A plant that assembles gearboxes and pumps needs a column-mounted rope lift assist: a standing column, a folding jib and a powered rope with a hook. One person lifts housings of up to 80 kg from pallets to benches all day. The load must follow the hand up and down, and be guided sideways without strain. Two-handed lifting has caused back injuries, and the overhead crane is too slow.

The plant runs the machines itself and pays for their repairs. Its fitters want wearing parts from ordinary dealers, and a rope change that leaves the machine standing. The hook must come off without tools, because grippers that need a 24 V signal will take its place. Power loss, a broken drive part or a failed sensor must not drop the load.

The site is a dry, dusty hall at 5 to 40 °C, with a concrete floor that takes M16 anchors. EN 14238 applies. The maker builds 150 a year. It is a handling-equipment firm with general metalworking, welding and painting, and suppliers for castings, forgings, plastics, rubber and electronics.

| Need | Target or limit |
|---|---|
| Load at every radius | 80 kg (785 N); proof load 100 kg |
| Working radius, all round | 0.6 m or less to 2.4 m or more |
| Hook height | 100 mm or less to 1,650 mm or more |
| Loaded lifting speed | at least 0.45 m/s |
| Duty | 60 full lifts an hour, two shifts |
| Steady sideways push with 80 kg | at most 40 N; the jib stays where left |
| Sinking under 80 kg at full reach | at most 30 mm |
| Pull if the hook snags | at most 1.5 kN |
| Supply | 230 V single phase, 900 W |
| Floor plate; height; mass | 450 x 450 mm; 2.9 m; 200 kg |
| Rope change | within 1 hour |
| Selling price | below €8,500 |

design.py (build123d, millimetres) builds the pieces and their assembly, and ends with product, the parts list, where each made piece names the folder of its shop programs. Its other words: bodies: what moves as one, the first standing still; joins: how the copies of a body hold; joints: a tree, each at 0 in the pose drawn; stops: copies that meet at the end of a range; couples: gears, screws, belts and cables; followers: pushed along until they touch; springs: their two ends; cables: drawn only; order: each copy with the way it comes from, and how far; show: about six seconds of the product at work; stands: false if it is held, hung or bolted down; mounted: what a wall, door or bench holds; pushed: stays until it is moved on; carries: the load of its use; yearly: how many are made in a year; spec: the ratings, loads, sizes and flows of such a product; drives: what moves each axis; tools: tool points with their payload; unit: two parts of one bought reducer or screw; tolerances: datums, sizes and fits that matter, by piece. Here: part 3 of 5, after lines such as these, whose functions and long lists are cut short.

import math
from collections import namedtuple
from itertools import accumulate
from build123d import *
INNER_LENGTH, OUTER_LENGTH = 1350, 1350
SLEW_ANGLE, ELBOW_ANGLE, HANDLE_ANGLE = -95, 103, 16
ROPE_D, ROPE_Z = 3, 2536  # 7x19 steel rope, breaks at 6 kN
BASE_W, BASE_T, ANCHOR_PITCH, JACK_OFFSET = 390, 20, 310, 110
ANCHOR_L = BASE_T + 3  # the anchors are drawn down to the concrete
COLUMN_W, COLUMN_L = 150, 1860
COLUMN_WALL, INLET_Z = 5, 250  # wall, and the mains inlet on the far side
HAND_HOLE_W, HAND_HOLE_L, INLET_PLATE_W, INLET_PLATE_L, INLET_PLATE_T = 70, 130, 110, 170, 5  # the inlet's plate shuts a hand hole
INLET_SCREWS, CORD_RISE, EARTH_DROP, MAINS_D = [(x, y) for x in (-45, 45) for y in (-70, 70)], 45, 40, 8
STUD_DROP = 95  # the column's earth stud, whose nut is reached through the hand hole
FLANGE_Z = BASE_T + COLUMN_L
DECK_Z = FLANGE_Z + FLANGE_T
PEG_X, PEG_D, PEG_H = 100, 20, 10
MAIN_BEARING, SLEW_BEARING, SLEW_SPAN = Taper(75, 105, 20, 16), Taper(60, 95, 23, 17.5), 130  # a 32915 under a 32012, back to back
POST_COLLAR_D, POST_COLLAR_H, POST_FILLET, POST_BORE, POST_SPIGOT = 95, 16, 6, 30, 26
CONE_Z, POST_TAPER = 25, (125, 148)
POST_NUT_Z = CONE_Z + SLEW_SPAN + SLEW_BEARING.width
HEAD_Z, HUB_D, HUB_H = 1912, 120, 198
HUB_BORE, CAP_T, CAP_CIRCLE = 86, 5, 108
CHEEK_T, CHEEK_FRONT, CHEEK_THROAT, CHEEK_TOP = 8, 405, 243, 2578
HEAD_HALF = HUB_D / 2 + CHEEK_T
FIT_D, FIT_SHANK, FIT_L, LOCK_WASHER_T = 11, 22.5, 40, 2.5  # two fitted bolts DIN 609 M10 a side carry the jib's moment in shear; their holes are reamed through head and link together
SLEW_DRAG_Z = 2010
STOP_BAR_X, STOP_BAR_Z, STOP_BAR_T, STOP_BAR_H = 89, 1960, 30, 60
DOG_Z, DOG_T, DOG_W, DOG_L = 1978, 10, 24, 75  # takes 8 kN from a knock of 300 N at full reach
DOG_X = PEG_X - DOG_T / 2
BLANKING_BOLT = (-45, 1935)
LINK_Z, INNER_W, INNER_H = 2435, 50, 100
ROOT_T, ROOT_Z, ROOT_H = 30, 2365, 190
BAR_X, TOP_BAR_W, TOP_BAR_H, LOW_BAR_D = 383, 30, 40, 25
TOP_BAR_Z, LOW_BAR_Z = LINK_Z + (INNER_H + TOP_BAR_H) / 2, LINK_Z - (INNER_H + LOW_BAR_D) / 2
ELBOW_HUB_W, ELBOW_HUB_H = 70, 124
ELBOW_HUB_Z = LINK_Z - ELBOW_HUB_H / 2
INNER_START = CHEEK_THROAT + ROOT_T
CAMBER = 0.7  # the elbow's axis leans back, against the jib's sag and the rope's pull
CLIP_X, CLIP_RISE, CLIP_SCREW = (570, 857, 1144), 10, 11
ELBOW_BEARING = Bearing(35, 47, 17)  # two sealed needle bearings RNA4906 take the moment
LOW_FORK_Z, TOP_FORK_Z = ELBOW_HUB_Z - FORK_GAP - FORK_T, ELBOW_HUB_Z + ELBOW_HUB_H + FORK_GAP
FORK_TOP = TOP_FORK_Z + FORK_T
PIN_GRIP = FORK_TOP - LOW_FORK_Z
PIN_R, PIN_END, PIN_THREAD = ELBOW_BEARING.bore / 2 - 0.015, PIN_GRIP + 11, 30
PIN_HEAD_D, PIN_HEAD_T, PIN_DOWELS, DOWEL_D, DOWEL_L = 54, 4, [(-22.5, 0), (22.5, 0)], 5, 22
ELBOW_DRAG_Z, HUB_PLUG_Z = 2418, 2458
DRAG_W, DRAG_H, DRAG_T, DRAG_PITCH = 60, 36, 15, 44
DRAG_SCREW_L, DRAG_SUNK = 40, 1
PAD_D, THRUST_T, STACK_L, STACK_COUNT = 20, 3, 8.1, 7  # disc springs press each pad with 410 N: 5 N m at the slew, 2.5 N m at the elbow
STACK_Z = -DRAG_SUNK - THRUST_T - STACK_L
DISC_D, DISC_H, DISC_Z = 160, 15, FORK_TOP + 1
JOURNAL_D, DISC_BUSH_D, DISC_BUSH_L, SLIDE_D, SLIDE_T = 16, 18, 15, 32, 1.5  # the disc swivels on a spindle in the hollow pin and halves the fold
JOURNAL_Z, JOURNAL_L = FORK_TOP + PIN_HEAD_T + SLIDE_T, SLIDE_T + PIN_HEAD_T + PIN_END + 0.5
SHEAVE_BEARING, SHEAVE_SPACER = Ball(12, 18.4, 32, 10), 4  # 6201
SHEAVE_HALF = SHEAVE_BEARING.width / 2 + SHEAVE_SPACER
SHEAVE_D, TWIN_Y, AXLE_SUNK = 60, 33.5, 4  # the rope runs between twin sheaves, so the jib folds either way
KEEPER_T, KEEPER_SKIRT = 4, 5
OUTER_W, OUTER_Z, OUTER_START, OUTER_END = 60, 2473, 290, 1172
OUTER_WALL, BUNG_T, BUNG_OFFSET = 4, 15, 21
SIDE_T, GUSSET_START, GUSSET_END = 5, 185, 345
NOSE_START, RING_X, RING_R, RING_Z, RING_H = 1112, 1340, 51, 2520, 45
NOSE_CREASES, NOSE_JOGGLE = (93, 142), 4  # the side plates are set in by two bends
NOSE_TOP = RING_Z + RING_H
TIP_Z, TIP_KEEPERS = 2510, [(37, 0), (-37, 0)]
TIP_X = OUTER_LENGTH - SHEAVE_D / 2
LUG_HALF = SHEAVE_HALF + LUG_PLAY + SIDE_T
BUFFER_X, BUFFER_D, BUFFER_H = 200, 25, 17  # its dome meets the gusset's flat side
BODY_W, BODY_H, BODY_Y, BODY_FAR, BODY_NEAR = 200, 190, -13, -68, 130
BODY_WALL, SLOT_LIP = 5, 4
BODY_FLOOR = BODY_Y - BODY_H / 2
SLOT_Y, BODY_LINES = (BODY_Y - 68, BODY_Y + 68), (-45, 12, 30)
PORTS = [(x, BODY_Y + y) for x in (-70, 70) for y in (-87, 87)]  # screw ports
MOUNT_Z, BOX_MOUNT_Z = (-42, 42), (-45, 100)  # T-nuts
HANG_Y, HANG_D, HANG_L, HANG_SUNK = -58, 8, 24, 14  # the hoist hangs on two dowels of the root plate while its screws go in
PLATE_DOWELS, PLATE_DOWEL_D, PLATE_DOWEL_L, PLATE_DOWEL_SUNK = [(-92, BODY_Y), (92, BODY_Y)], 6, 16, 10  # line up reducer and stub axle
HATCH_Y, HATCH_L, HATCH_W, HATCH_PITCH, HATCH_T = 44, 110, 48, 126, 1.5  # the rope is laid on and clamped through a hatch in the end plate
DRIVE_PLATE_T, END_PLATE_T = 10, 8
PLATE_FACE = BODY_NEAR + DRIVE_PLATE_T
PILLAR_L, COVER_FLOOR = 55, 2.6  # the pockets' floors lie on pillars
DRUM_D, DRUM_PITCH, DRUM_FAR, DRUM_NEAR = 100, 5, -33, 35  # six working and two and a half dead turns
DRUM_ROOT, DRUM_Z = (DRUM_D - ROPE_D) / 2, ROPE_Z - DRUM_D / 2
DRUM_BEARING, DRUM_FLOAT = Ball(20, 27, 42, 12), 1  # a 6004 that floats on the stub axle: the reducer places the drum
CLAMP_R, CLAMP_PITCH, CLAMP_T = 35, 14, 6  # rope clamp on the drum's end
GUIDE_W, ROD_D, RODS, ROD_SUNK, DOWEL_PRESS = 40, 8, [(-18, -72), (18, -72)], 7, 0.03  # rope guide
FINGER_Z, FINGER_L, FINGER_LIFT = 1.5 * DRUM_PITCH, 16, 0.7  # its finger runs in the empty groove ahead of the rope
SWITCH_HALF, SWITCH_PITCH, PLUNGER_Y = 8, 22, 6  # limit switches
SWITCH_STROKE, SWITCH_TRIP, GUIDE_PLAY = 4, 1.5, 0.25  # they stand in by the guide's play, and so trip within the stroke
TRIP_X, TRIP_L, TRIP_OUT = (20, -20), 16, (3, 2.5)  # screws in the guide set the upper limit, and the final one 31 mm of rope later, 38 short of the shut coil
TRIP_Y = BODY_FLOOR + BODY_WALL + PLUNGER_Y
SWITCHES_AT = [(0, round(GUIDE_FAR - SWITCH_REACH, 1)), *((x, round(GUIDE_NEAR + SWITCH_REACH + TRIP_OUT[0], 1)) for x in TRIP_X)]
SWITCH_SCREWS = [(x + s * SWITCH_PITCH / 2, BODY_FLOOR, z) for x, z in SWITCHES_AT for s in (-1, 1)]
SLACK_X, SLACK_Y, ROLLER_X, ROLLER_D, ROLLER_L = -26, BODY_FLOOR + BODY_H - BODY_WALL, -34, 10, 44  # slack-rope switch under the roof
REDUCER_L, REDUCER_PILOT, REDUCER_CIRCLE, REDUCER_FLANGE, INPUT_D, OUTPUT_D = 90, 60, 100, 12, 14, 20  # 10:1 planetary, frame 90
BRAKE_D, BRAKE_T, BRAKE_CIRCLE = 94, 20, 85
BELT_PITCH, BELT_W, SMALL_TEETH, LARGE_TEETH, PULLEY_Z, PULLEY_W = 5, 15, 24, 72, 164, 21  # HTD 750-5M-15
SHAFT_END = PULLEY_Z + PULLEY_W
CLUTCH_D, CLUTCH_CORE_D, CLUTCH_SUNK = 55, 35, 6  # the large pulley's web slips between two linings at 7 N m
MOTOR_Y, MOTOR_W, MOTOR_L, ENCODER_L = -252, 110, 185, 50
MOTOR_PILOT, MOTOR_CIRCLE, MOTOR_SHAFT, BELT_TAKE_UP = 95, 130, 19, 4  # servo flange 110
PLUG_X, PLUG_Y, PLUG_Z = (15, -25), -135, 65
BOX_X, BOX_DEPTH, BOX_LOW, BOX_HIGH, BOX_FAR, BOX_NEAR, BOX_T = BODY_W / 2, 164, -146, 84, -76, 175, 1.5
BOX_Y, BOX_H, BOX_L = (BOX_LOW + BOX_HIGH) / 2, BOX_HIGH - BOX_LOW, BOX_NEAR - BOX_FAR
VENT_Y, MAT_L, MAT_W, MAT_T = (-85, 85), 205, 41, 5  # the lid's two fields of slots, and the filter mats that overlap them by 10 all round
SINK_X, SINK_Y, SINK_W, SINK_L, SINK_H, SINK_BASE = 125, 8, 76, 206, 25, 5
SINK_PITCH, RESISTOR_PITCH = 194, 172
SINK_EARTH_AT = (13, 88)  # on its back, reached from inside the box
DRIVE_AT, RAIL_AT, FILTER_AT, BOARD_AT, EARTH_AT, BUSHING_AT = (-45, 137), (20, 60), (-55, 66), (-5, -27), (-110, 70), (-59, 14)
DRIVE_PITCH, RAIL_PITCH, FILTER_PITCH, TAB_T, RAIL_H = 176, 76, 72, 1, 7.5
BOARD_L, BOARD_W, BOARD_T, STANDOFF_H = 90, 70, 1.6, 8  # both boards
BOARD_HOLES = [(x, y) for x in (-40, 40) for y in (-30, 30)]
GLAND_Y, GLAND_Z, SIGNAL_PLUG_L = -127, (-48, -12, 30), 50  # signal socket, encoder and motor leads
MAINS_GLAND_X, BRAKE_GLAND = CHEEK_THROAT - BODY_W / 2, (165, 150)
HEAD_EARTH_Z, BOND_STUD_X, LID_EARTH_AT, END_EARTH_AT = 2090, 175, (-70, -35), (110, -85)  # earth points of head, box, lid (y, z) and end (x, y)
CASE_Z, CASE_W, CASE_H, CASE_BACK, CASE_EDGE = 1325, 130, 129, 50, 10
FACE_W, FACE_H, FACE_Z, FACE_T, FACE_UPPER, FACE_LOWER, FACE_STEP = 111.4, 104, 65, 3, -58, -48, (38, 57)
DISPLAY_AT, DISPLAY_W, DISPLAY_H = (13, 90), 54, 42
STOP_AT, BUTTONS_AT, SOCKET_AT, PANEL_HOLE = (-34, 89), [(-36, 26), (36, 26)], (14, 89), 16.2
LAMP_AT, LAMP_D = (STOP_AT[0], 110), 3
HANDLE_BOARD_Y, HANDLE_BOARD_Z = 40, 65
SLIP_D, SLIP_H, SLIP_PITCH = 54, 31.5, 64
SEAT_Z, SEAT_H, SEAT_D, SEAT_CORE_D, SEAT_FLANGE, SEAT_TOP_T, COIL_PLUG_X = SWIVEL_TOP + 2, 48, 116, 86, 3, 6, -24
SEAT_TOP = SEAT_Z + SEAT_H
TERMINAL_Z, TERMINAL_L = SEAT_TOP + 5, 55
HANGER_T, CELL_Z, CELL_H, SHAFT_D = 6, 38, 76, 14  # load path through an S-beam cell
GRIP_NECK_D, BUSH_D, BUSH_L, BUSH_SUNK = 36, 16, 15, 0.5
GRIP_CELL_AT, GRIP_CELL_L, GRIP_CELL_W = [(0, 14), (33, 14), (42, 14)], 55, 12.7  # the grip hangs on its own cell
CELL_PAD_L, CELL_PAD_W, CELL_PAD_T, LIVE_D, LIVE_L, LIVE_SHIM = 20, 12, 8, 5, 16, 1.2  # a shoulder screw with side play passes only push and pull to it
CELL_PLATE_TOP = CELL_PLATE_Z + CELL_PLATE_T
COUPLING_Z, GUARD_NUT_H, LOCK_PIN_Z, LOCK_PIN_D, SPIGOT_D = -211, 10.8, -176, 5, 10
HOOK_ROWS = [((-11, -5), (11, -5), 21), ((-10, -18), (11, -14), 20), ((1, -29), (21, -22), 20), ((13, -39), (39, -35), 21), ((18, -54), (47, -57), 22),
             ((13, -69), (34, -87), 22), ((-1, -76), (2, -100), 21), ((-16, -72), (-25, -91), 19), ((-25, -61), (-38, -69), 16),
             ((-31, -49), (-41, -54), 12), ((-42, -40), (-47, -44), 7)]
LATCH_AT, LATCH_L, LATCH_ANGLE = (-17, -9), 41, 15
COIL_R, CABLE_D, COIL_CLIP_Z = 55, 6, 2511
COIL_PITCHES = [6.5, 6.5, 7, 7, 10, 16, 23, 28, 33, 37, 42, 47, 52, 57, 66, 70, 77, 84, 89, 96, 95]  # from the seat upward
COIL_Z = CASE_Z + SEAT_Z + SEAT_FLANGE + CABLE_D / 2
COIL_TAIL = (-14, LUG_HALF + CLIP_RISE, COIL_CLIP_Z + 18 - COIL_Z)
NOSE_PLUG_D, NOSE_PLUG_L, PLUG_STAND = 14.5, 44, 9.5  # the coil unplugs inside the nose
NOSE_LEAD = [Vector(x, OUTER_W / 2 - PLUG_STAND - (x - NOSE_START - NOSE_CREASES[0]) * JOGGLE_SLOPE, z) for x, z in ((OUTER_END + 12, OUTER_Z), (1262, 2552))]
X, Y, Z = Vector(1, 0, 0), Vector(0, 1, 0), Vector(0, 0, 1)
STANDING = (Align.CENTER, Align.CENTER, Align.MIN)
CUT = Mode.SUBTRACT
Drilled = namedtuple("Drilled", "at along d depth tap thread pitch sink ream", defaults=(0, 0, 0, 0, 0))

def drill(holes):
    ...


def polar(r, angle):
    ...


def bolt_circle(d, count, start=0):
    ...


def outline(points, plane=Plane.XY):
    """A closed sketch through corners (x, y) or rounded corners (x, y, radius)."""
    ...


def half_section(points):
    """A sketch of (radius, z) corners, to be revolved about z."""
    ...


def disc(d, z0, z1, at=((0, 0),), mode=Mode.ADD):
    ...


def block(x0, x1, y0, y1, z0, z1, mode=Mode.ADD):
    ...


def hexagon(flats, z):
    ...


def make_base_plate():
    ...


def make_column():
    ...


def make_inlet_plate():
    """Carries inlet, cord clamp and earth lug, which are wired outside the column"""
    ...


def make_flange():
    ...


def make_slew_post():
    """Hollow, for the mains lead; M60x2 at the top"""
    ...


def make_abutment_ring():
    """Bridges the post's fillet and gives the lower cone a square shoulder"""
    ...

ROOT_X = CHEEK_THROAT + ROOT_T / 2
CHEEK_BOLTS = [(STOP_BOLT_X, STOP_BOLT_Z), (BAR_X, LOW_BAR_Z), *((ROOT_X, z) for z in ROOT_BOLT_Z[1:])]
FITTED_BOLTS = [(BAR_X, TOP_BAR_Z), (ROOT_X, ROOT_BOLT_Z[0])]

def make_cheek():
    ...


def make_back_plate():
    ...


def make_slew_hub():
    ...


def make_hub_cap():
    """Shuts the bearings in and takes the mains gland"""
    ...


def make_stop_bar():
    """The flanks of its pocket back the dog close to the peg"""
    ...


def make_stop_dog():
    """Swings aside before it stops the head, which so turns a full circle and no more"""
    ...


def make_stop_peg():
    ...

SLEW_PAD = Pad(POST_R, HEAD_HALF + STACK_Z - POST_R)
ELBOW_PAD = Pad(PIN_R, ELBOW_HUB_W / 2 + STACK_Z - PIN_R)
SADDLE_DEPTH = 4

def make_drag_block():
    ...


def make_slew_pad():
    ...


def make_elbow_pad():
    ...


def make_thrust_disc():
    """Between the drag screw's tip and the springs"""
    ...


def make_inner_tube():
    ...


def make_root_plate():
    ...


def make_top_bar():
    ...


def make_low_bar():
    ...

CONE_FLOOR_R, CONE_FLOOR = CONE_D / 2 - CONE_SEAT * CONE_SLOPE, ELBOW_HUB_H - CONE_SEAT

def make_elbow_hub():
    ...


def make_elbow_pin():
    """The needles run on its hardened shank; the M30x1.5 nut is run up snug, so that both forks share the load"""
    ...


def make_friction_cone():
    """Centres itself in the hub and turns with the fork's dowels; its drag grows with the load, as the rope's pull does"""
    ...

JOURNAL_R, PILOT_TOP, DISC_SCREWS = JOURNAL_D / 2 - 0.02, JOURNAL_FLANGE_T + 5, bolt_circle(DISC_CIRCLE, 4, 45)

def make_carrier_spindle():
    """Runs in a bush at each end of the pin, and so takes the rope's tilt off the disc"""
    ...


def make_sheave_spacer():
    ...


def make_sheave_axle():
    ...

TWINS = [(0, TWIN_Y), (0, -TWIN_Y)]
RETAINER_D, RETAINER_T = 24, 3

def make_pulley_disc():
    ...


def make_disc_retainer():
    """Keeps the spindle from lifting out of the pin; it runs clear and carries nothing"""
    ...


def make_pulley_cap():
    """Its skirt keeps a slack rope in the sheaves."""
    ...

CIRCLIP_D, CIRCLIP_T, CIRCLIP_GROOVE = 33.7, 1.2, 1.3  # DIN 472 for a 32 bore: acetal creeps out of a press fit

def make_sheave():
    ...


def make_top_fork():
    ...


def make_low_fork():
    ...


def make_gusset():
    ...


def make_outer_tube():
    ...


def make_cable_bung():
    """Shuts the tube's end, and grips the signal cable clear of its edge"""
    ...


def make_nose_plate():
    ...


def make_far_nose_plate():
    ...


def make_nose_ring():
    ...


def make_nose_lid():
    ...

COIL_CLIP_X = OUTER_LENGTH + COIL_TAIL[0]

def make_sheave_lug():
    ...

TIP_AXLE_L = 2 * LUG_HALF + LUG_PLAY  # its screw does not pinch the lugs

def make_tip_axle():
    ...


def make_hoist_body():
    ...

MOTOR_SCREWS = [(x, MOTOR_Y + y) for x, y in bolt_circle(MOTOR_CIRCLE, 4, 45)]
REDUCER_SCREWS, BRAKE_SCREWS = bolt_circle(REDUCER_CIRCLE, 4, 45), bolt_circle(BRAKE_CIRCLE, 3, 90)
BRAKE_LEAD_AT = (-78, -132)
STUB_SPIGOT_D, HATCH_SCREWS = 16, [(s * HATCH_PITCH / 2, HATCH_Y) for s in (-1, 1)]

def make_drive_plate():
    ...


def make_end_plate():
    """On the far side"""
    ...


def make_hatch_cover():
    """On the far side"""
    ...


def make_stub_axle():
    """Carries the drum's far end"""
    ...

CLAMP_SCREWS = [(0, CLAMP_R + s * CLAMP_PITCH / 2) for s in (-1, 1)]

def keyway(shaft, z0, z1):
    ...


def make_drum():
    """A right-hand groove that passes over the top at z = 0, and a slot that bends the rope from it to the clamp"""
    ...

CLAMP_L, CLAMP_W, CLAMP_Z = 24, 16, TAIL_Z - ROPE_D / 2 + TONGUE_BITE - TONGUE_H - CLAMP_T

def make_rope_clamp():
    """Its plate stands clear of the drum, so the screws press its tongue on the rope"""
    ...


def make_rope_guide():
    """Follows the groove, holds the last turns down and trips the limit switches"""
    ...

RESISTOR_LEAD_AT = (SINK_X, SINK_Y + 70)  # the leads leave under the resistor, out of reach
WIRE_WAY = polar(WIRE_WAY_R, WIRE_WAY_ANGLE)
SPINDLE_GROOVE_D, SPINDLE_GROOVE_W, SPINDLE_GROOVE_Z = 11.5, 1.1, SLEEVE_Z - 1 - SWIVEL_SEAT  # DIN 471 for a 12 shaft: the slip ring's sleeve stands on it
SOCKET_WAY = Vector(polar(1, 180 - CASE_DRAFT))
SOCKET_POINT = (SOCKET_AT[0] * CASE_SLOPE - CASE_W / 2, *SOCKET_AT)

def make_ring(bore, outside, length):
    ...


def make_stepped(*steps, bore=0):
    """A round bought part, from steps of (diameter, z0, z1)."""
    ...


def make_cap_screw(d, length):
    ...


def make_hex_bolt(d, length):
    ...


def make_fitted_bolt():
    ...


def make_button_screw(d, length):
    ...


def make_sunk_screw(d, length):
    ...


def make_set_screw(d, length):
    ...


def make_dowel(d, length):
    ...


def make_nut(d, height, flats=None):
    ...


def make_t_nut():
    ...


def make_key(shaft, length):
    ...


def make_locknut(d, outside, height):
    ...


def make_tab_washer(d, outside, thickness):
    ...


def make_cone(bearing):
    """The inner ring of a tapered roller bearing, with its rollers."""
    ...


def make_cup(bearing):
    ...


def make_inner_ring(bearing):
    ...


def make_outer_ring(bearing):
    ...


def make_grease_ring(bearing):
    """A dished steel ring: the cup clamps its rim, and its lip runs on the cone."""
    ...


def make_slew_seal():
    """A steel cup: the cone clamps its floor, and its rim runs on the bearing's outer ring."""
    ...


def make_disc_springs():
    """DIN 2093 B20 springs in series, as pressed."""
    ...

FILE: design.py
def make_circlip():
    with BuildPart() as part:
        disc(CIRCLIP_D - 0.1, 0, CIRCLIP_T)
        disc(28.6, 0, CIRCLIP_T, [(0.7, 0)], CUT)
        block(0, CIRCLIP_D, -3, 3, 0, CIRCLIP_T, CUT)
        for d, mode in ((5.4, Mode.ADD), (2.5, CUT)):
            disc(d, 0, CIRCLIP_T, [polar(13.4, s * 25) for s in (-1, 1)], mode)
    return part.part


def make_spindle_circlip():
    with BuildPart() as part:
        disc(14.7, 0, 1, [(-0.5, 0)])
        for d, mode in ((3.3, Mode.ADD), (1.7, CUT)):
            disc(d, 0, 1, [polar(7.4, s * 22) for s in (-1, 1)], mode)
        disc(SPINDLE_GROOVE_D, 0, 1, mode=CUT)
        block(0, 10, -1, 1, 0, 1, CUT)
    return part.part


def make_self_locking_nut():
    with BuildPart() as part:
        add(make_nut(8, 6.8))
        revolve(half_section([(4, 6.8), (6.1, 6.8), (6.1, 8.2), (5.2, 9.2), (4, 9.2)]), Axis.Z)
    return part.part


def make_buffer():
    with BuildPart() as part:
        disc(BUFFER_D, 0, BUFFER_H - BUFFER_D / 2)
        with Locations((0, 0, BUFFER_H - BUFFER_D / 2)):
            Sphere(BUFFER_D / 2, arc_size1=0, align=STANDING)
        disc(6, -8, 0)
    return part.part


def make_cable_clip(bore=CABLE_D + 0.1):
    """Slit underneath: it opens over the cable, and shuts as it is screwed down."""
    with BuildPart() as part:
        extrude(outline([(-CLIP_SCREW - 6, 0), (6, 0), (6, CLIP_RISE + 7, 5), (-6, CLIP_RISE + 7, 5), (-6, 5), (-CLIP_SCREW - 6, 5)], Plane.YZ), 8, both=True)
        drill([Drilled((-8, 0, CLIP_RISE), X, bore, 16), Drilled((0, -CLIP_SCREW, 0), Z, 5.3, 5)])
        block(-8, 8, -0.25, 0.25, 0, CLIP_RISE, CUT)
    return part.part


def make_plug_holder():
    with BuildPart() as part:
        block(-3, PLUG_STAND, -8.5, 8.5, -8, 8)
        block(PLUG_STAND - 1.5, PLUG_STAND, -14, 14, -14, 14)
        disc(NOSE_PLUG_D, -8, 8, mode=CUT)
    return part.part


def make_gland():
    with BuildPart() as part:
        revolve(half_section([(0, -8), (8, -8), (8, 0), (7.6, 0), (7.6, 5.5), (10.6, 5.5), (10.6, 19), (7.6, 25), (0, 25)]), Axis.Z)
        extrude(hexagon(19, 0), 3.5)
        disc(10, -8, 25, mode=CUT)
    return part.part


def motor_section(z):
    with BuildSketch(Plane.XY.offset(z)) as sketch:
        Rectangle(MOTOR_W, MOTOR_W)
        chamfer(sketch.vertices(), 29)
    return sketch.sketch


SOCKET_Y, SOCKET_FACE = PLUG_Y - MOTOR_Y, -30


def make_motor_stator():
    with BuildPart() as part:
        with BuildSketch():
            RectangleRounded(MOTOR_W, MOTOR_W, 8)
        extrude(amount=-12)
        extrude(motor_section(0), -MOTOR_L)
        disc(MOTOR_PILOT, 0, 5)
        disc(9, -12, 0, bolt_circle(MOTOR_CIRCLE, 4, 45), CUT)
        block(-38, 32, 40, SOCKET_Y - 15, -175, -10)  # terminal box with two M23 sockets
        block(-38, 32, 40, SOCKET_Y + 14, SOCKET_FACE, -10)
        disc(23, SOCKET_FACE - 8, SOCKET_FACE, [(x, SOCKET_Y) for x in PLUG_X])
        disc(56, -135, -20, mode=CUT)
        disc(MOTOR_SHAFT + 0.1, -MOTOR_L, 5, mode=CUT)
    return part.part


def make_motor_rotor():
    end = SHAFT_END - BODY_NEAR
    with BuildPart() as part:
        disc(MOTOR_SHAFT, -MOTOR_L - 15, end)
        disc(55, -134.9, -20.1)
        keyway(MOTOR_SHAFT, end - 35, end - 3)
    return part.part


def make_motor_encoder():
    with BuildPart() as part:
        extrude(motor_section(-MOTOR_L), -ENCODER_L)
        chamfer(part.edges().group_by(Axis.Z)[0], 4)
        disc(MOTOR_SHAFT + 1, -MOTOR_L - 16, -MOTOR_L, mode=CUT)
    return part.part


def make_motor_plug():
    length = BODY_NEAR + SOCKET_FACE - PLUG_Z
    with BuildPart() as part:
        revolve(half_section([(11.5, 0), (13.5, 0), (13.5, length - 6), (9, length), (0, length), (0, 8.5), (11.5, 8.5)]), Axis.Z)
    return part.part


def make_reducer_case():
    with BuildPart() as part:
        with BuildSketch():
            RectangleRounded(90, 90, 8)
        extrude(amount=-REDUCER_FLANGE)
        disc(80, -REDUCER_L, 0)
        disc(REDUCER_PILOT - 0.04, 0, 4)
        disc(6.6, -REDUCER_FLANGE, 0, REDUCER_SCREWS, CUT)
        for step in ((17.1, -30, 4), (64, -72, -30), (25.1, -REDUCER_L, -72)):
            disc(*step, mode=CUT)
    return part.part


def make_reducer_input():
    end = SHAFT_END - BODY_NEAR - 0.5
    with BuildPart() as part:
        for step in ((22, -44.5, -30.1), (17, -31, DRIVE_PLATE_T + 1), (INPUT_D, 0, end)):
            disc(*step)
        keyway(INPUT_D, DRIVE_PLATE_T + 2, DRIVE_PLATE_T + 42)
        disc(5, end - 13, end, mode=CUT)
    return part.part


def make_reducer_output():
    end = 1 - BODY_NEAR
    with BuildPart() as part:
        for step in ((63, -71.9, -45), (25, DRUM_NEAR - BODY_NEAR, -71), (OUTPUT_D, end, -71)):
            disc(*step)
        keyway(OUTPUT_D, end + 1, end + 33)
        disc(6, end, end + 16, mode=CUT)
    return part.part


def make_brake_magnet():
    with BuildPart() as part:
        add(make_ring(32, BRAKE_D, BRAKE_T))
        disc(72, 14, 17, mode=CUT)
        disc(4.5, 0, BRAKE_T, BRAKE_SCREWS, CUT)
    return part.part


def make_brake_disc():
    end = PULLEY_Z - PLATE_FACE
    with BuildPart() as part:
        add(make_stepped((30, 1, end), (70, 14.15, 16.85), bore=INPUT_D))
        keyway(INPUT_D, 0, end)
    return part.part


def pulley_radius(teeth):
    """HTD 5M: the pitch line lies 0.57 outside the tips."""
    return teeth * BELT_PITCH / (2 * math.pi) - 0.57


def make_pulley(teeth, shaft, hub=0):
    tip = pulley_radius(teeth)
    with BuildPart() as part:
        with BuildSketch():
            Circle(tip)
            with PolarLocations(tip - 0.6, teeth):
                Circle(1.6, mode=CUT)
        extrude(amount=PULLEY_W)
        if hub:  # only the small pulley has flanges, so the belt slides off the large one
            for z in (0, PULLEY_W - 1.5):
                disc(2 * tip + 7, z, z + 1.5)
            disc(36, -hub, 0)
            drill([Drilled((18, 0, -hub / 2), -X, 5, 8)])
        disc(shaft, -hub, PULLEY_W, mode=CUT)
        keyway(shaft, -hub, PULLEY_W)
    return part.part


def make_large_pulley():
    with BuildPart() as part:
        add(make_pulley(LARGE_TEETH, INPUT_D))
        disc(CLUTCH_CORE_D, 0, PULLEY_W, mode=CUT)
        for z in (0, PULLEY_W - CLUTCH_SUNK):
            disc(CLUTCH_D + 3, z, z + CLUTCH_SUNK, mode=CUT)
    return part.part


def make_slip_hub():
    """The torque limiter's keyed hub, with its linings, pressure plate, disc springs and nut."""
    with BuildPart() as part:
        add(make_stepped((CLUTCH_D, 0, CLUTCH_SUNK), (CLUTCH_CORE_D, 0, PULLEY_W + 9), (CLUTCH_D, PULLEY_W - CLUTCH_SUNK, PULLEY_W - 1), (50, PULLEY_W - 1, PULLEY_W + 2)))
        extrude(hexagon(46, PULLEY_W + 2), 6)
        disc(INPUT_D, 0, PULLEY_W, mode=CUT)
        disc(24, PULLEY_W, PULLEY_W + 9, mode=CUT)
        keyway(INPUT_D, 0, PULLEY_W)
    return part.part


def make_belt():
    """Its back, as it lies on the pulleys' tips."""
    large, small = pulley_radius(LARGE_TEETH), pulley_radius(SMALL_TEETH)
    lean = math.degrees(math.asin((large - small) / MOTOR_Y))
    with BuildPart() as part:
        with BuildSketch():
            for back, mode in ((1.7, Mode.ADD), (0.02, CUT)):
                (x0, y0), (x1, y1) = polar(large + back, lean), polar(small + back, lean)
                with BuildLine():
                    ThreePointArc((x0, y0), (0, large + back), (-x0, y0))
                    Line((-x0, y0), (-x1, MOTOR_Y + y1))
                    ThreePointArc((-x1, MOTOR_Y + y1), (0, MOTOR_Y - small - back), (x1, MOTOR_Y + y1))
                    Line((x1, MOTOR_Y + y1), (x0, y0))
                make_face(mode=mode)
        extrude(amount=BELT_W)
    return part.part


def make_limit_switch():
    with BuildPart() as part:
        block(-14, 14, 0, 10, -SWITCH_HALF, SWITCH_HALF)
        disc(4.1, -SWITCH_STROKE, SWITCH_HALF, [(0, PLUNGER_Y)], CUT)
        drill(Drilled((s * SWITCH_PITCH / 2, 0, 0), Y, 3, 10) for s in (-1, 1))
    return part.part


def make_slack_switch():
    with BuildPart() as part:
        block(-14, 14, -10, 0, -SWITCH_HALF, SWITCH_HALF)
        drill(Drilled((s * SWITCH_PITCH / 2, 0, 0), -Y, 3, 10) for s in (-1, 1))
    return part.part


def make_slack_lever():
    """Its roller rides on the taut rope; when it drops, the hoist stops paying out."""
    y = (DRUM_D + ROPE_D + ROLLER_D) / 2 - SLACK_Y
    with BuildPart() as part:
        extrude(outline([(-14, -6), (-14, -8), (ROLLER_X, y - 1), (ROLLER_X, y + 1)]), 4, both=True)
        disc(ROLLER_D, -ROLLER_L / 2, ROLLER_L / 2, [(ROLLER_X, y)])
    return part.part


def make_cover_pillar():
    with BuildPart() as part:
        extrude(hexagon(8, 0), PILLAR_L)
        disc(5, -8, 0)
        disc(5, PILLAR_L - 12, PILLAR_L, mode=CUT)
    return part.part


# ================================================================ Bought units of the box (z = 0 on the wall, x up)
DRIVE_H, SUPPLY_H, RELAY_H, FILTER_H = 127, 100, 114, 30


def make_servo_drive():
    with BuildPart() as part:
        block(-80, 80, -25, 25, 0, DRIVE_H - 8)
        block(-75, 75, -20, 20, 0, DRIVE_H)  # plug-in terminals
        block(-DRIVE_PITCH / 2 - 5, DRIVE_PITCH / 2 + 5, -25, 25, 0, TAB_T)
        for k in range(8):
            block(-80, 80, 13, 25, 8 + 10 * k, 15 + 10 * k, CUT)
        disc(4.5, 0, TAB_T, [(s * DRIVE_PITCH / 2, 0) for s in (-1, 1)], CUT)
    return part.part


def make_mains_filter():
    with BuildPart() as part:
        block(-20, 20, -28, 28, 0, FILTER_H)
        block(-6, 6, -41, 41, 0, TAB_T)
        disc(4.5, 0, TAB_T, [(0, s * FILTER_PITCH / 2) for s in (-1, 1)], CUT)
    return part.part


def make_din_rail():
    """EN 60715, 35 x 7.5."""
    with BuildPart() as part:
        block(-13.5, 13.5, -44, 44, 0, RAIL_H)
        block(-17.5, 17.5, -44, 44, RAIL_H - 1, RAIL_H)
        block(-12.5, 12.5, -44, 44, TAB_T, RAIL_H, CUT)
        disc(4.5, 0, TAB_T, [(0, s * RAIL_PITCH / 2) for s in (-1, 1)], CUT)
    return part.part


def make_rail_module(length, width, height):
    with BuildPart() as part:
        block(-length / 2, length / 2, -width / 2, width / 2, RAIL_H - 2.5, height)
        block(-17.6, 17.6, -width, width, RAIL_H - 1, RAIL_H, CUT)
        block(-17, 17, -width, width, 0, RAIL_H, CUT)
    return part.part

def make_brake_resistor():
    with BuildPart() as part:
        block(-15, 15, -80, 80, 0, 23)
        chamfer(part.edges().filter_by(Axis.Y).group_by(Axis.Z)[-1], 2)
        block(-6, 6, -91, 91, 0, TAB_T)
        disc(4.5, 0, TAB_T, [(0, s * RESISTOR_PITCH / 2) for s in (-1, 1)], CUT)
    return part.part


def make_filter_mat():
    with BuildPart() as part:
        Box(MAT_L, MAT_W, MAT_T, align=STANDING)
    return part.part


def make_board():
    """The bare board that controller and handle share"""
    with BuildPart() as part:
        Box(BOARD_L, BOARD_W, BOARD_T, align=STANDING)
        disc(3.2, 0, BOARD_T, BOARD_HOLES, CUT)
    return part.part


def make_controller_board():
    return make_board()


def make_handle_board():
    return make_board()


# ================================================================ Bought units of the handle
def make_slip_ring_case():
    with BuildPart() as part:
        with BuildSketch():
            SlotCenterToCenter(SLIP_PITCH, 10)
        extrude(amount=2)
        disc(SLIP_D, 0, SLIP_H)
        disc(18.1, 0, SLIP_H, mode=CUT)
        disc(3.4, 0, 2, [(s * SLIP_PITCH / 2, 0) for s in (-1, 1)], CUT)
    return part.part


def make_rope_terminal():
    with BuildPart() as part:
        revolve(half_section([(0, 0), (6.8, 0), (6.8, 20), (3.5, 26), (3.5, TERMINAL_L), (0, TERMINAL_L)]), Axis.Z)
        extrude(hexagon(14, 0), 12)
        disc(10, 0, 16, mode=CUT)
    return part.part


COIL_PLUG_H = 42


def make_coil_plug():
    with BuildPart() as part:
        add(make_stepped((16, -SEAT_TOP_T - 4, 0), (22, 0, 10), (18, 10, 22), (22, 22, COIL_PLUG_H)))
        with Locations((0, 8, COIL_PLUG_H - 10)):
            Cylinder(7, 16, rotation=(90, 0, 0))
    return part.part


def make_load_cell():
    with BuildPart() as part:
        Box(51, 19, CELL_H, align=STANDING)
        block(-26, 14, -10, 10, 17, 22, CUT)
        block(-14, 26, -10, 10, CELL_H - 22, CELL_H - 17, CUT)
        drill([Drilled((0, -10, CELL_H / 2), Y, 20, 20)])
        for z in (0, CELL_H - 17):
            disc(12, z, z + 17, mode=CUT)
    return part.part


def make_grip_cell():
    (near, y), (fixed, _), (far, _) = GRIP_CELL_AT
    with BuildPart() as part:
        with Locations(((near + far) / 2, y)):
            Box(GRIP_CELL_L, GRIP_CELL_W, GRIP_CELL_W, align=STANDING)
        with BuildSketch(Plane.XZ.offset(-y)):
            with Locations(((near + fixed) / 2, GRIP_CELL_W / 2)):
                SlotOverall(20, 10)
        extrude(amount=GRIP_CELL_W, both=True, mode=CUT)
        disc(LIVE_D + 0.8, 0, GRIP_CELL_W, GRIP_CELL_AT[:1], CUT)
        disc(4.2, 0, GRIP_CELL_W, GRIP_CELL_AT[1:], CUT)
    return part.part


CELL_PILLAR_L = CASE_H - CELL_PLATE_TOP


def make_cell_pillar():
    with BuildPart() as part:
        extrude(hexagon(8, 0), CELL_PILLAR_L)
        for z in (0, CELL_PILLAR_L - 12):
            disc(5, z, z + 12, mode=CUT)
    return part.part


def make_display():
    with BuildPart() as part:
        Box(DISPLAY_W, DISPLAY_H, FACE_T - 0.5, align=STANDING)
        block(-DISPLAY_W / 2 - 4, DISPLAY_W / 2 + 4, -DISPLAY_H / 2 - 4, DISPLAY_H / 2 + 4, -5, 0)
    return part.part


def make_lamp():
    with BuildPart() as part:
        revolve(half_section([(0, 0), (1.9, 0), (1.9, 1), (LAMP_D / 2, 1), (LAMP_D / 2, 5.15, 1.4), (0, 5.15)]), Axis.Z)
        block(-1.5, 1.5, -0.25, 0.25, -4, 0)
    return part.part


STOP_DEPTH, BUTTON_DEPTH, SOCKET_DEPTH = 32, 24, 12


def make_stop_button():
    with BuildPart() as part:
        revolve(half_section([(0, -STOP_DEPTH), (8, -STOP_DEPTH), (8, 0), (10, 0), (10, 4), (7, 4), (7, 9), (13.5, 10), (13.5, 19, 5), (0, 20)]), Axis.Z)
    return part.part


def make_hook():
    with BuildPart() as part:
        for (x0, z0), (x1, z1), thickness in HOOK_ROWS:
            across = Vector(x1 - x0, 0, z1 - z0)
            with BuildSketch(Plane(((x0 + x1) / 2, 0, (z0 + z1) / 2), x_dir=across, z_dir=Y.cross(across))):
                Ellipse(across.length / 2, min(thickness, across.length - 0.2) / 2)
        loft()
        disc(25, -7, 0)
        disc(16, 0, 17)
        block(LATCH_AT[0] - 3, -5, -3, 3, LATCH_AT[1] - 4, LATCH_AT[1] + 4)  # lug and rivet of the latch
        with Locations((LATCH_AT[0], 0, LATCH_AT[1])):
            Cylinder(1.5, 11, rotation=(90, 0, 0))
    return part.part


def make_hook_latch():
    with BuildPart() as part:
        extrude(half_section([(-4, 4, 3), (4, 4, 3), (2, -LATCH_L), (-3, -LATCH_L), (-5, -20, 40)]), 5, both=True)
        block(-6, 6, -3.1, 3.1, -8, 5, CUT)
        Cylinder(1.6, 11, rotation=(90, 0, 0), mode=CUT)
    return part.part


def two_arcs(a, heading_a, b, heading_b):
    """The pair of tangent arcs that leads from one point and heading to the next."""
    chord, bend = b - a, 2 * (1 - heading_a.dot(heading_b))
    ahead = chord.dot(heading_a + heading_b)
    middle = (a + b + (heading_a - heading_b) * (math.sqrt(ahead ** 2 + bend * chord.length ** 2) - ahead) / bend) / 2
    return Edge.make_tangent_arc(a, heading_a, middle), Edge.make_tangent_arc(b, -heading_b, middle)


def make_coiled_cable():
    heights = [0, *accumulate(COIL_PITCHES)]
    marks = [(Vector(s * COIL_R, 0, z + pitch * (1 + s) / 4), Vector(0, -s * 2 * math.pi * COIL_R, pitch).normalized())
             for z, pitch in zip(heights, [*COIL_PITCHES, COIL_PITCHES[-1]]) for s in (-1, 1)]
    marks[0], marks[-1] = (marks[0][0], Y), (Vector(COIL_TAIL) - Z * 26, Z)
    arcs = [arc for a, b in zip(marks, marks[1:]) for arc in two_arcs(*a, *b)]
    with BuildPart() as part:
        with BuildSketch(Plane(marks[0][0], z_dir=Y)):
            Circle(CABLE_D / 2)
        sweep(path=Wire([*arcs, Edge.make_line(marks[-1][0], COIL_TAIL)]), clean=False)
    return part.part


# ================================================================ Where things stand
def at(origin, z=Z, x=None):
    return Location(Plane(origin, z_dir=z, x_dir=x))


def point(frame, *p):
    return [round(v, 3) for v in (frame * Pos(*p)).position]


def way(frame, v, length=1):
    return [round(c, 6) for c in (frame * Pos(Vector(v).normalized() * length)).position - frame.position]


FLOOR = Location()
HEAD = Rot(0, 0, SLEW_ANGLE)
INLET = at((0, COLUMN_W / 2, INLET_Z), Y, -X)
CORD_CLAMP = INLET * at((0, CORD_RISE, -PILLAR_L), -Z, -Y)
ELBOW = HEAD * Pos(INNER_LENGTH, 0, LINK_Z) * Rot(0, -CAMBER, 0) * Pos(0, 0, -LINK_Z)
OUTER = ELBOW * Rot(0, 0, ELBOW_ANGLE)
CARRIER = ELBOW * Rot(0, 0, ELBOW_ANGLE / 2)
PIN = OUTER * at((0, 0, FORK_TOP), -Z, X)
HOIST = HEAD * at((CHEEK_THROAT - BODY_W / 2, 0, DRUM_Z), Y, -X)
MOTOR = HOIST * Pos(0, MOTOR_Y, 0)
WALL = HOIST * at((BOX_X + BOX_T, 0, 0), X, Y)
SINK = HOIST * Pos(BOX_X + SINK_X, BOX_Y + SINK_Y, BOX_NEAR)
PLUMB = Pos(*point(OUTER, OUTER_LENGTH, 0, TIP_Z)) * Rot(0, 0, SLEW_ANGLE + ELBOW_ANGLE) * Pos(0, 0, -TIP_Z)
HANDLE = Pos(*point(PLUMB, 0, 0, CASE_Z)) * Rot(0, 0, HANDLE_ANGLE)
HANDLE_BOARD = HANDLE * at((0, HANDLE_BOARD_Y, HANDLE_BOARD_Z), -Y, X)
LATCH = HANDLE * Pos(LATCH_AT[0], 0, COUPLING_Z + LATCH_AT[1])
DOG = HEAD * at((DOG_X, 0, DOG_Z), X, Y)
DRAGS = [HEAD * at((-HEAD_HALF, 0, SLEW_DRAG_Z), -X, Y), ELBOW * at((ELBOW_HUB_W / 2, 0, ELBOW_DRAG_Z), X, Y)]
MAIN_SEAT, UPPER_SEAT = Pos(0, 0, DECK_Z + CONE_Z), at((0, 0, DECK_Z + POST_NUT_Z), -Z, X)
HUB_ENDS = [ELBOW * Pos(0, 0, ELBOW_HUB_Z), ELBOW * at((0, 0, ELBOW_HUB_Z + CONE_FLOOR), -Z, X)]
TIP = OUTER * at((TIP_X, 0, TIP_Z), -Y, X)
SHEAVES = [*(CARRIER * Pos(x, y, ROPE_Z) for x, y in TWINS), TIP]
NOSE_PLUGS = OUTER * at((NOSE_LEAD[0] + NOSE_LEAD[1]) / 2, NOSE_LEAD[1] - NOSE_LEAD[0], Y.rotate(Axis.Z, -NOSE_JOGGLE))
CLIPS = [*(HEAD * at((x, 0, LINK_Z - INNER_H / 2), -Z, -X) for x in CLIP_X), OUTER * at((COIL_CLIP_X, LUG_HALF, COIL_CLIP_Z), Y, -Z)]
CHEEK_FACES, FITTED_FACES = ([HEAD * at((x, s * HEAD_HALF, z), Y * s) for x, z in places for s in (1, -1)] for places in (CHEEK_BOLTS, FITTED_BOLTS))
T_NUTS = [HOIST * at((s * BODY_W / 2, y, z), X * s, Z) for s, places in ((-1, MOUNT_Z), (1, BOX_MOUNT_Z)) for y in SLOT_Y for z in places]
SIGNAL, *BOX_GLANDS = [*(HOIST * at((BOX_X, GLAND_Y, z), -X, Z) for z in GLAND_Z), HOIST * at((MAINS_GLAND_X, BOX_LOW, 0), -Y, X),
                       HOIST * at((BRAKE_GLAND[0], BOX_HIGH, BRAKE_GLAND[1]), Y, X)]
STOP = HANDLE * at((STOP_AT[0], FACE_UPPER, STOP_AT[1]), -Y, X)
BUTTONS = [HANDLE * at((x, FACE_LOWER, z), -Y, Z) for x, z in BUTTONS_AT]
SOCKET = HANDLE * at(SOCKET_POINT, SOCKET_WAY, Z)
COIL_PLUG = HANDLE * Pos(COIL_PLUG_X, 0, SEAT_TOP)
GROMMETS = [HOIST * Pos(*BRAKE_LEAD_AT, PLATE_FACE), SINK * at((0, RESISTOR_LEAD_AT[1] - SINK_Y, -END_PLATE_T), -Z)]
SLIT_GROMMETS = [WALL * Pos(*BUSHING_AT), HANDLE * at((*WIRE_WAY, CASE_H), -Z)]
SWITCHES = [HOIST * at((x, BODY_FLOOR + BODY_WALL, z), Z * -z, X * -z) for x, z in SWITCHES_AT]
SLACK = HOIST * Pos(SLACK_X, SLACK_Y, 0)
# Earth points: studs in the box's wall, floor and lid and in the column; screws in head, heat sink, box end and inlet plate
EARTHS = [WALL * Pos(*EARTH_AT), HOIST * at((BOND_STUD_X, BOX_LOW, 0), -Y, X), HOIST * at((BOX_X + BOX_DEPTH, *LID_EARTH_AT), -X, Z),
          INLET * at((0, -STUD_DROP, -COLUMN_WALL), -Z, X), HEAD * at((-HEAD_HALF, 0, HEAD_EARTH_Z), -X, Z), SINK * at((*SINK_EARTH_AT, 0), -Z, X),
          HOIST * Pos(BOX_X + END_EARTH_AT[0], END_EARTH_AT[1], BOX_FAR + END_PLATE_T), INLET * at((0, -EARTH_DROP, 0), -Z, X)]
ROD_L = BODY_NEAR - BODY_FAR + DRIVE_PLATE_T + ROD_SUNK


def each(places, piece):
    return [place * piece for place in places]


def raised(places, z):
    return [place * Pos(0, 0, z) for place in places]


def spots(frame, places, z, up=Z):
    return [frame * at((x, y, z), up, X) for x, y in places]


if __name__ == "__main__":
    assembly = Compound(children=[
        FLOOR * make_base_plate(),  # Base plate-1
        Pos(0, 0, BASE_T) * make_column(),  # Column-1
        Pos(0, 0, FLANGE_Z) * make_flange(),  # Flange-1
        Pos(0, 0, DECK_Z) * make_slew_post(),  # Slew post-1
        *each(raised(GridLocations(ANCHOR_PITCH, ANCHOR_PITCH, 2, 2), BASE_T), make_ring(17, 30, 3)),  # Anchor washer
        *each(raised(GridLocations(ANCHOR_PITCH, ANCHOR_PITCH, 2, 2), BASE_T + 3), make_hex_bolt(16, ANCHOR_L)),  # Anchor bolt
        INLET * make_inlet_plate(),  # Inlet plate-1
        *each(spots(INLET, INLET_SCREWS, INLET_PLATE_T), make_button_screw(5, 10)),  # Inlet screw
        INLET * Pos(0, 0, INLET_PLATE_T) * make_stepped((20, -14, 0), (30, 0, 6), (26, 6, 22)),  # Mains inlet-1
        INLET * at((CLIP_SCREW, CORD_RISE, 0), -Z) * make_cover_pillar(),  # Cord pillar-1
        CORD_CLAMP * make_cable_clip(MAINS_D - 0.2),  # Cord clamp-1
        CORD_CLAMP * Pos(0, -CLIP_SCREW, 5) * make_cap_screw(5, 12),  # Cord screw-1
        INLET * Pos(0, -STUD_DROP) * make_button_screw(4, 12),  # Column stud-1
        Pos(PEG_X, 0, DECK_Z) * make_stop_peg(),  # Stop peg-1
        at((PEG_X, 0, FLANGE_Z), -Z) * make_cap_screw(10, 30),  # Peg screw-1
        Pos(0, 0, DECK_Z + POST_COLLAR_H) * make_abutment_ring(),  # Abutment ring-1
        MAIN_SEAT * make_slew_seal(),  # Slew seal-1
        MAIN_SEAT * make_cone(MAIN_BEARING),  # Main cone-1
        MAIN_SEAT * make_cup(MAIN_BEARING),  # Main cup-1
        MAIN_SEAT * Pos(0, 0, MAIN_BEARING.width) * make_grease_ring(MAIN_BEARING),  # Main grease ring-1
        UPPER_SEAT * make_cone(SLEW_BEARING),  # Slew cone-1
        UPPER_SEAT * make_cup(SLEW_BEARING),  # Slew cup-1
        UPPER_SEAT * Pos(0, 0, SLEW_BEARING.width) * make_grease_ring(SLEW_BEARING),  # Slew grease ring-1
        Pos(0, 0, DECK_Z + POST_NUT_Z) * make_tab_washer(60, 80, 1.5),  # Slew tab washer-1
        Pos(0, 0, DECK_Z + POST_NUT_Z + 1.5) * make_locknut(60, 80, 11),  # Slew locknut-1

        HEAD * Pos(0, 0, HEAD_Z) * make_slew_hub(),  # Slew hub-1
        *each([HEAD * at((0, y, HEAD_Z), -Y, X) for y in (HEAD_HALF, -HUB_D / 2)], make_cheek()),  # Cheek
        HEAD * at((-HUB_D / 2, 0, HEAD_Z), -X, -Y) * make_back_plate(),  # Back plate-1
        HEAD * Pos(0, 0, HEAD_Z + HUB_H) * make_hub_cap(),  # Hub cap-1
        *each(spots(HEAD, bolt_circle(CAP_CIRCLE, 4, 45), HEAD_Z + HUB_H + CAP_T), make_cap_screw(4, 12)),  # Hub cap screw
        *each([*BOX_GLANDS, HEAD * Pos(0, 0, HEAD_Z + HUB_H + CAP_T)], make_gland()),  # Gland
        HEAD * Pos(STOP_BAR_X, 0, STOP_BAR_Z) * make_stop_bar(),  # Stop bar-1
        DOG * make_stop_dog(),  # Stop dog-1
        DOG * Pos(0, 0, -1) * make_stepped((10, -16, 0), (12, 0, 12), (18, 12, 20)),  # Dog screw-1
        *each(CHEEK_FACES + FITTED_FACES, make_ring(11.4, 18.5, LOCK_WASHER_T)),  # Cheek washer
        *each(raised(CHEEK_FACES, LOCK_WASHER_T), make_hex_bolt(10, 25)),  # Cheek bolt
        *each(raised(FITTED_FACES, LOCK_WASHER_T), make_fitted_bolt()),  # Fitted bolt
        *each([HEAD * at((BLANKING_BOLT[0], s * HEAD_HALF, BLANKING_BOLT[1]), Y * s) for s in (1, -1)], make_hex_bolt(8, 10)),  # Blanking bolt
        *each(DRAGS, make_drag_block()),  # Drag block
        *each([drag * Pos(s * DRAG_PITCH / 2, 0, DRAG_T) for drag in DRAGS for s in (-1, 1)], make_cap_screw(6, 25)),  # Drag block screw
        *each(raised(DRAGS, DRAG_SCREW_L - DRAG_SUNK), make_set_screw(12, DRAG_SCREW_L)),  # Drag screw
        *each(raised(DRAGS, DRAG_T), make_nut(12, 6)),  # Drag nut
        *each(raised(DRAGS, -DRAG_SUNK - THRUST_T), make_thrust_disc()),  # Thrust disc
        DRAGS[0] * Pos(0, 0, STACK_Z) * make_disc_springs(),  # Slew springs-1
        DRAGS[1] * Pos(0, 0, STACK_Z) * make_disc_springs(),  # Elbow springs-1
        DRAGS[0] * Pos(0, 0, STACK_Z - SLEW_PAD.length - SADDLE_DEPTH) * make_slew_pad(),  # Slew pad-1
        DRAGS[1] * Pos(0, 0, STACK_Z - ELBOW_PAD.length - SADDLE_DEPTH) * make_elbow_pad(),  # Elbow pad-1

        HEAD * Pos(INNER_START, 0, LINK_Z) * make_inner_tube(),  # Inner tube-1
        HEAD * Pos(ROOT_X, 0, ROOT_Z) * make_root_plate(),  # Root plate-1
        *each([HOIST * at((-BODY_W / 2 - HANG_SUNK, HANG_Y, z), X) for z in MOUNT_Z], make_dowel(HANG_D, HANG_L)),  # Hoist dowel
        HEAD * Pos(BAR_X, 0, TOP_BAR_Z) * make_top_bar(),  # Top bar-1
        HEAD * Pos(BAR_X, 0, LOW_BAR_Z) * make_low_bar(),  # Low bar-1
        HUB_ENDS[0] * make_elbow_hub(),  # Elbow hub-1
        ELBOW * at((0, ELBOW_HUB_W / 2 - 1, HUB_PLUG_Z), Y) * make_set_screw(8, 10),  # Hub plug-1
        *each([HEAD * at((INNER_LENGTH - BUFFER_X, s * INNER_W / 2, LINK_Z), Y * s) for s in (1, -1)], make_buffer()),  # Buffer
        *each(CLIPS, make_cable_clip()),  # Cable clip
        *each([clip * Pos(0, -CLIP_SCREW, 5) for clip in CLIPS], make_cap_screw(5, 10)),  # Clip screw
        *each(HUB_ENDS, make_ring(ELBOW_BEARING.bore + 0.03, *ELBOW_BEARING[1:])),  # Needle bearing
        OUTER * Pos(0, 0, ELBOW_HUB_Z + ELBOW_HUB_H) * make_friction_cone(),  # Friction cone-1

        OUTER * Pos(0, 0, TOP_FORK_Z) * make_top_fork(),  # Top fork-1
        OUTER * Pos(0, 0, LOW_FORK_Z) * make_low_fork(),  # Low fork-1
        *each([OUTER * at((GUSSET_START, y, OUTER_Z), -Y, X) for y in (OUTER_W / 2 + SIDE_T, -OUTER_W / 2)], make_gusset()),  # Gusset
        OUTER * Pos(OUTER_START, 0, OUTER_Z) * make_outer_tube(),  # Outer tube-1
        OUTER * at((NOSE_START, -OUTER_W / 2, OUTER_Z), -Y, X) * make_nose_plate(),  # Nose plate-1
        OUTER * at((NOSE_START, OUTER_W / 2, OUTER_Z), -Y, X) * make_far_nose_plate(),  # Far nose plate-1
        OUTER * Pos(RING_X, 0, RING_Z) * make_nose_ring(),  # Nose ring-1
        OUTER * Pos(RING_X, 0, NOSE_TOP - SIDE_T) * make_nose_lid(),  # Nose lid-1
        *each([TIP * Pos(0, 0, z) for z in (-LUG_HALF, LUG_HALF - SIDE_T)], make_sheave_lug()),  # Sheave lug
        *each([OUTER * at((x, 0, OUTER_Z), X, hole) for x, hole in ((OUTER_START, -Z), (OUTER_END - BUNG_T, Y))], make_cable_bung()),  # Cable bung
        PIN * make_elbow_pin(),  # Elbow pin-1
        *each(spots(PIN, PIN_DOWELS, -PIN_HEAD_T), make_ring(3, DOWEL_D, DOWEL_L)),  # Pin dowel
        PIN * Pos(0, 0, PIN_GRIP) * make_tab_washer(PIN_THREAD, 45, 1.25),  # Elbow tab washer-1
        PIN * Pos(0, 0, PIN_GRIP + 1.25) * make_locknut(PIN_THREAD, 45, 7),  # Elbow locknut-1
        *each([PIN * Pos(0, 0, z) for z in (BUSH_SUNK - PIN_HEAD_T, PIN_END - BUSH_SUNK - DISC_BUSH_L)], make_ring(JOURNAL_D, DISC_BUSH_D, DISC_BUSH_L)),  # Disc bush
        OUTER * Pos(0, 0, JOURNAL_Z - SLIDE_T) * make_ring(JOURNAL_D + 2, SLIDE_D, SLIDE_T),  # Thrust washer-1
        CARRIER * Pos(0, 0, JOURNAL_Z) * make_carrier_spindle(),  # Carrier spindle-1
        CARRIER * Pos(0, 0, JOURNAL_Z - JOURNAL_L - RETAINER_T) * make_disc_retainer(),  # Disc retainer-1
        CARRIER * at((0, 0, JOURNAL_Z - JOURNAL_L - RETAINER_T), -Z) * make_button_screw(5, 12),  # Retainer screw-1
        CARRIER * Pos(0, 0, DISC_Z) * make_pulley_disc(),  # Pulley disc-1
        *each(spots(CARRIER, DISC_SCREWS, DISC_Z + DISC_H), make_sunk_screw(4, 10)),  # Disc screw
        *each(SHEAVES[:2], make_sheave()),  # Elbow sheave
        TIP * make_sheave(),  # Tip sheave-1
        *each(raised(SHEAVES, -SHEAVE_BEARING.width / 2), make_inner_ring(SHEAVE_BEARING)),  # Sheave inner ring
        *each(raised(SHEAVES, -SHEAVE_BEARING.width / 2), make_outer_ring(SHEAVE_BEARING)),  # Sheave outer ring
        *each(raised(SHEAVES, -SHEAVE_BEARING.width / 2 - CIRCLIP_T), make_circlip()),  # Sheave circlip
        *each(raised(SHEAVES, -SHEAVE_HALF) + raised(SHEAVES, SHEAVE_BEARING.width / 2), make_sheave_spacer()),  # Sheave spacer
        *each(raised(SHEAVES[:2], -SHEAVE_HALF - AXLE_SUNK), make_sheave_axle()),  # Sheave axle
        CARRIER * Pos(0, 0, ROPE_Z + SHEAVE_HALF) * make_pulley_cap(),  # Pulley cap-1
        *each(raised(SHEAVES[:2], SHEAVE_HALF + KEEPER_T), make_button_screw(6, 35)),  # Pulley cap screw
        TIP * at((0, 0, LUG_HALF), -Z, X) * make_tip_axle(),  # Tip axle-1
        TIP * Pos(0, 0, LUG_HALF - TIP_AXLE_L - 1.6) * make_ring(6.4, 18, 1.6),  # Tip washer-1
        TIP * at((0, 0, LUG_HALF - TIP_AXLE_L - 1.6), -Z) * make_button_screw(6, 12),  # Tip screw-1
        *each(spots(TIP, TIP_KEEPERS, 0), make_stepped((5, -14, 14), bore=3)),  # Keeper pin
        PLUMB * Pos(0, 0, COIL_Z) * make_coiled_cable(),  # Coiled cable-1
        NOSE_PLUGS * make_stepped((10, -NOSE_PLUG_L, NOSE_PLUG_L), (NOSE_PLUG_D, -32, 32), (15, -12, 12)),  # Nose plugs-1
        NOSE_PLUGS * Pos(0, 0, 22) * make_plug_holder(),  # Plug holder-1

        HOIST * make_hoist_body(),  # Hoist body-1
        *each(raised(T_NUTS, -SLOT_LIP), make_t_nut()),  # Slot nut
        *each(raised(T_NUTS[:4], ROOT_T), make_cap_screw(8, 40)),  # Hoist screw
        HOIST * Pos(0, 0, BODY_NEAR) * make_drive_plate(),  # Drive plate-1
        HOIST * Pos(0, 0, BODY_FAR - END_PLATE_T) * make_end_plate(),  # End plate-1
        *each(spots(HOIST, PORTS, PLATE_FACE) + spots(HOIST, PORTS, BODY_FAR - END_PLATE_T, -Z), make_cap_screw(6, 20)),  # Plate screw
        *each(spots(HOIST, PLATE_DOWELS, BODY_NEAR - PLATE_DOWEL_SUNK)
              + spots(HOIST, PLATE_DOWELS, BODY_FAR + PLATE_DOWEL_SUNK, -Z), make_dowel(PLATE_DOWEL_D, PLATE_DOWEL_L)),  # Plate dowel
        HOIST * Pos(0, 0, BODY_FAR - END_PLATE_T - HATCH_T) * make_hatch_cover(),  # Hatch cover-1
        *each(spots(HOIST, HATCH_SCREWS, BODY_FAR - END_PLATE_T - HATCH_T, -Z), make_button_screw(4, 10)),  # Hatch screw
        HOIST * Pos(0, 0, BODY_NEAR) * make_reducer_case(),  # Reducer case-1
        HOIST * Pos(0, 0, BODY_NEAR) * make_reducer_input(),  # Reducer input-1
        HOIST * Pos(0, 0, BODY_NEAR) * make_reducer_output(),  # Reducer output-1
        *each(spots(HOIST, REDUCER_SCREWS, BODY_NEAR - REDUCER_FLANGE, -Z), make_cap_screw(6, 20)),  # Reducer screw
        HOIST * make_drum(),  # Drum-1
        HOIST * Pos(0, 0, 2) * make_key(OUTPUT_D, 32),  # Drum key-1
        HOIST * Pos(0, 0, -2) * make_ring(6.4, 30, 2),  # Drum washer-1
        HOIST * at((0, 0, -2), -Z) * make_cap_screw(6, 16),  # Drum screw-1
        HOIST * Pos(0, 0, DRUM_FAR) * make_inner_ring(DRUM_BEARING),  # Drum inner ring-1
        HOIST * Pos(0, 0, DRUM_FAR) * make_outer_ring(DRUM_BEARING),  # Drum outer ring-1
        HOIST * Pos(0, 0, BODY_FAR) * make_stub_axle(),  # Stub axle-1
        HOIST * Pos(0, 0, BODY_FAR - END_PLATE_T - 4) * make_ring(8.4, 23, 4),  # Stub washer-1
        HOIST * at((0, 0, BODY_FAR - END_PLATE_T - 4), -Z) * make_cap_screw(8, 20),  # Stub screw-1

        HOIST * at((0, CLAMP_R, CLAMP_Z), Z, Y) * make_rope_clamp(),  # Rope clamp-1
        *each(spots(HOIST, CLAMP_SCREWS, CLAMP_Z, -Z), make_cap_screw(4, 16)),  # Clamp screw
        *each(spots(HOIST, RODS, BODY_FAR - ROD_SUNK), make_dowel(ROD_D, ROD_L)),  # Guide rod
        HOIST * make_rope_guide(),  # Rope guide-1
        HOIST * at((0, -DRUM_ROOT - FINGER_LIFT - FINGER_L, FINGER_Z), Y) * make_stepped((4, 0, FINGER_L - 2), (2.5, FINGER_L - 2, FINGER_L)),  # Guide finger-1
        *each([HOIST * at((x, TRIP_Y, GUIDE_W / 2 + out - TRIP_L), -Z) for x, out in zip(TRIP_X, TRIP_OUT)], make_set_screw(4, TRIP_L)),  # Trip screw
        *each(SWITCHES, make_limit_switch()),  # Limit switch
        *each([switch * Pos(0, PLUNGER_Y) for switch in SWITCHES], make_stepped((4, 0, SWITCH_HALF + SWITCH_STROKE))),  # Switch plunger
        *each([HOIST * at(p, -Y) for p in SWITCH_SCREWS], make_cap_screw(3, 12)),  # Switch screw
        SLACK * make_slack_switch(),  # Slack switch-1
        SLACK * make_slack_lever(),  # Slack lever-1
        *each([SLACK * at((s * SWITCH_PITCH / 2, BODY_WALL, 0), Y) for s in (-1, 1)], make_cap_screw(3, 12)),  # Slack switch screw
        HOIST * Pos(0, 0, PLATE_FACE) * make_brake_magnet(),  # Brake magnet-1
        HOIST * Pos(0, 0, PLATE_FACE) * make_brake_disc(),  # Brake disc-1
        *each(spots(HOIST, BRAKE_SCREWS, PLATE_FACE + BRAKE_T), make_button_screw(4, 25)),  # Brake screw
        HOIST * Pos(0, 0, PLATE_FACE + 2) * make_key(INPUT_D, 40),  # Input key-1
        HOIST * Pos(0, 0, PULLEY_Z) * make_large_pulley(),  # Large pulley-1
        HOIST * Pos(0, 0, PULLEY_Z) * make_slip_hub(),  # Slip hub-1
        HOIST * Pos(0, 0, SHAFT_END) * make_ring(5.3, 22, 1.5),  # Pulley washer-1
        HOIST * Pos(0, 0, SHAFT_END + 1.5) * make_cap_screw(5, 12),  # Pulley screw-1
        MOTOR * Pos(0, 0, BODY_NEAR) * make_motor_stator(),  # Motor stator-1
        MOTOR * Pos(0, 0, BODY_NEAR) * make_motor_rotor(),  # Motor rotor-1
        MOTOR * Pos(0, 0, BODY_NEAR) * make_motor_encoder(),  # Motor encoder-1
        *each(spots(HOIST, [(x, PLUG_Y) for x in PLUG_X], BODY_NEAR + SOCKET_FACE, -Z), make_motor_plug()),  # Motor plug
        *each(spots(HOIST, MOTOR_SCREWS, PLATE_FACE), make_ring(8.4, 16, 1.6)),  # Motor washer
        *each(spots(HOIST, MOTOR_SCREWS, BODY_NEAR - 12, -Z), make_cap_screw(8, 35)),  # Motor screw
        *each(spots(HOIST, MOTOR_SCREWS, PLATE_FACE + 1.6), make_self_locking_nut()),  # Motor nut
        MOTOR * Pos(0, 0, SHAFT_END - 35) * make_key(MOTOR_SHAFT, 32),  # Motor key-1
        MOTOR * Pos(0, 0, PULLEY_Z) * make_pulley(SMALL_TEETH, MOTOR_SHAFT, hub=14),  # Small pulley-1
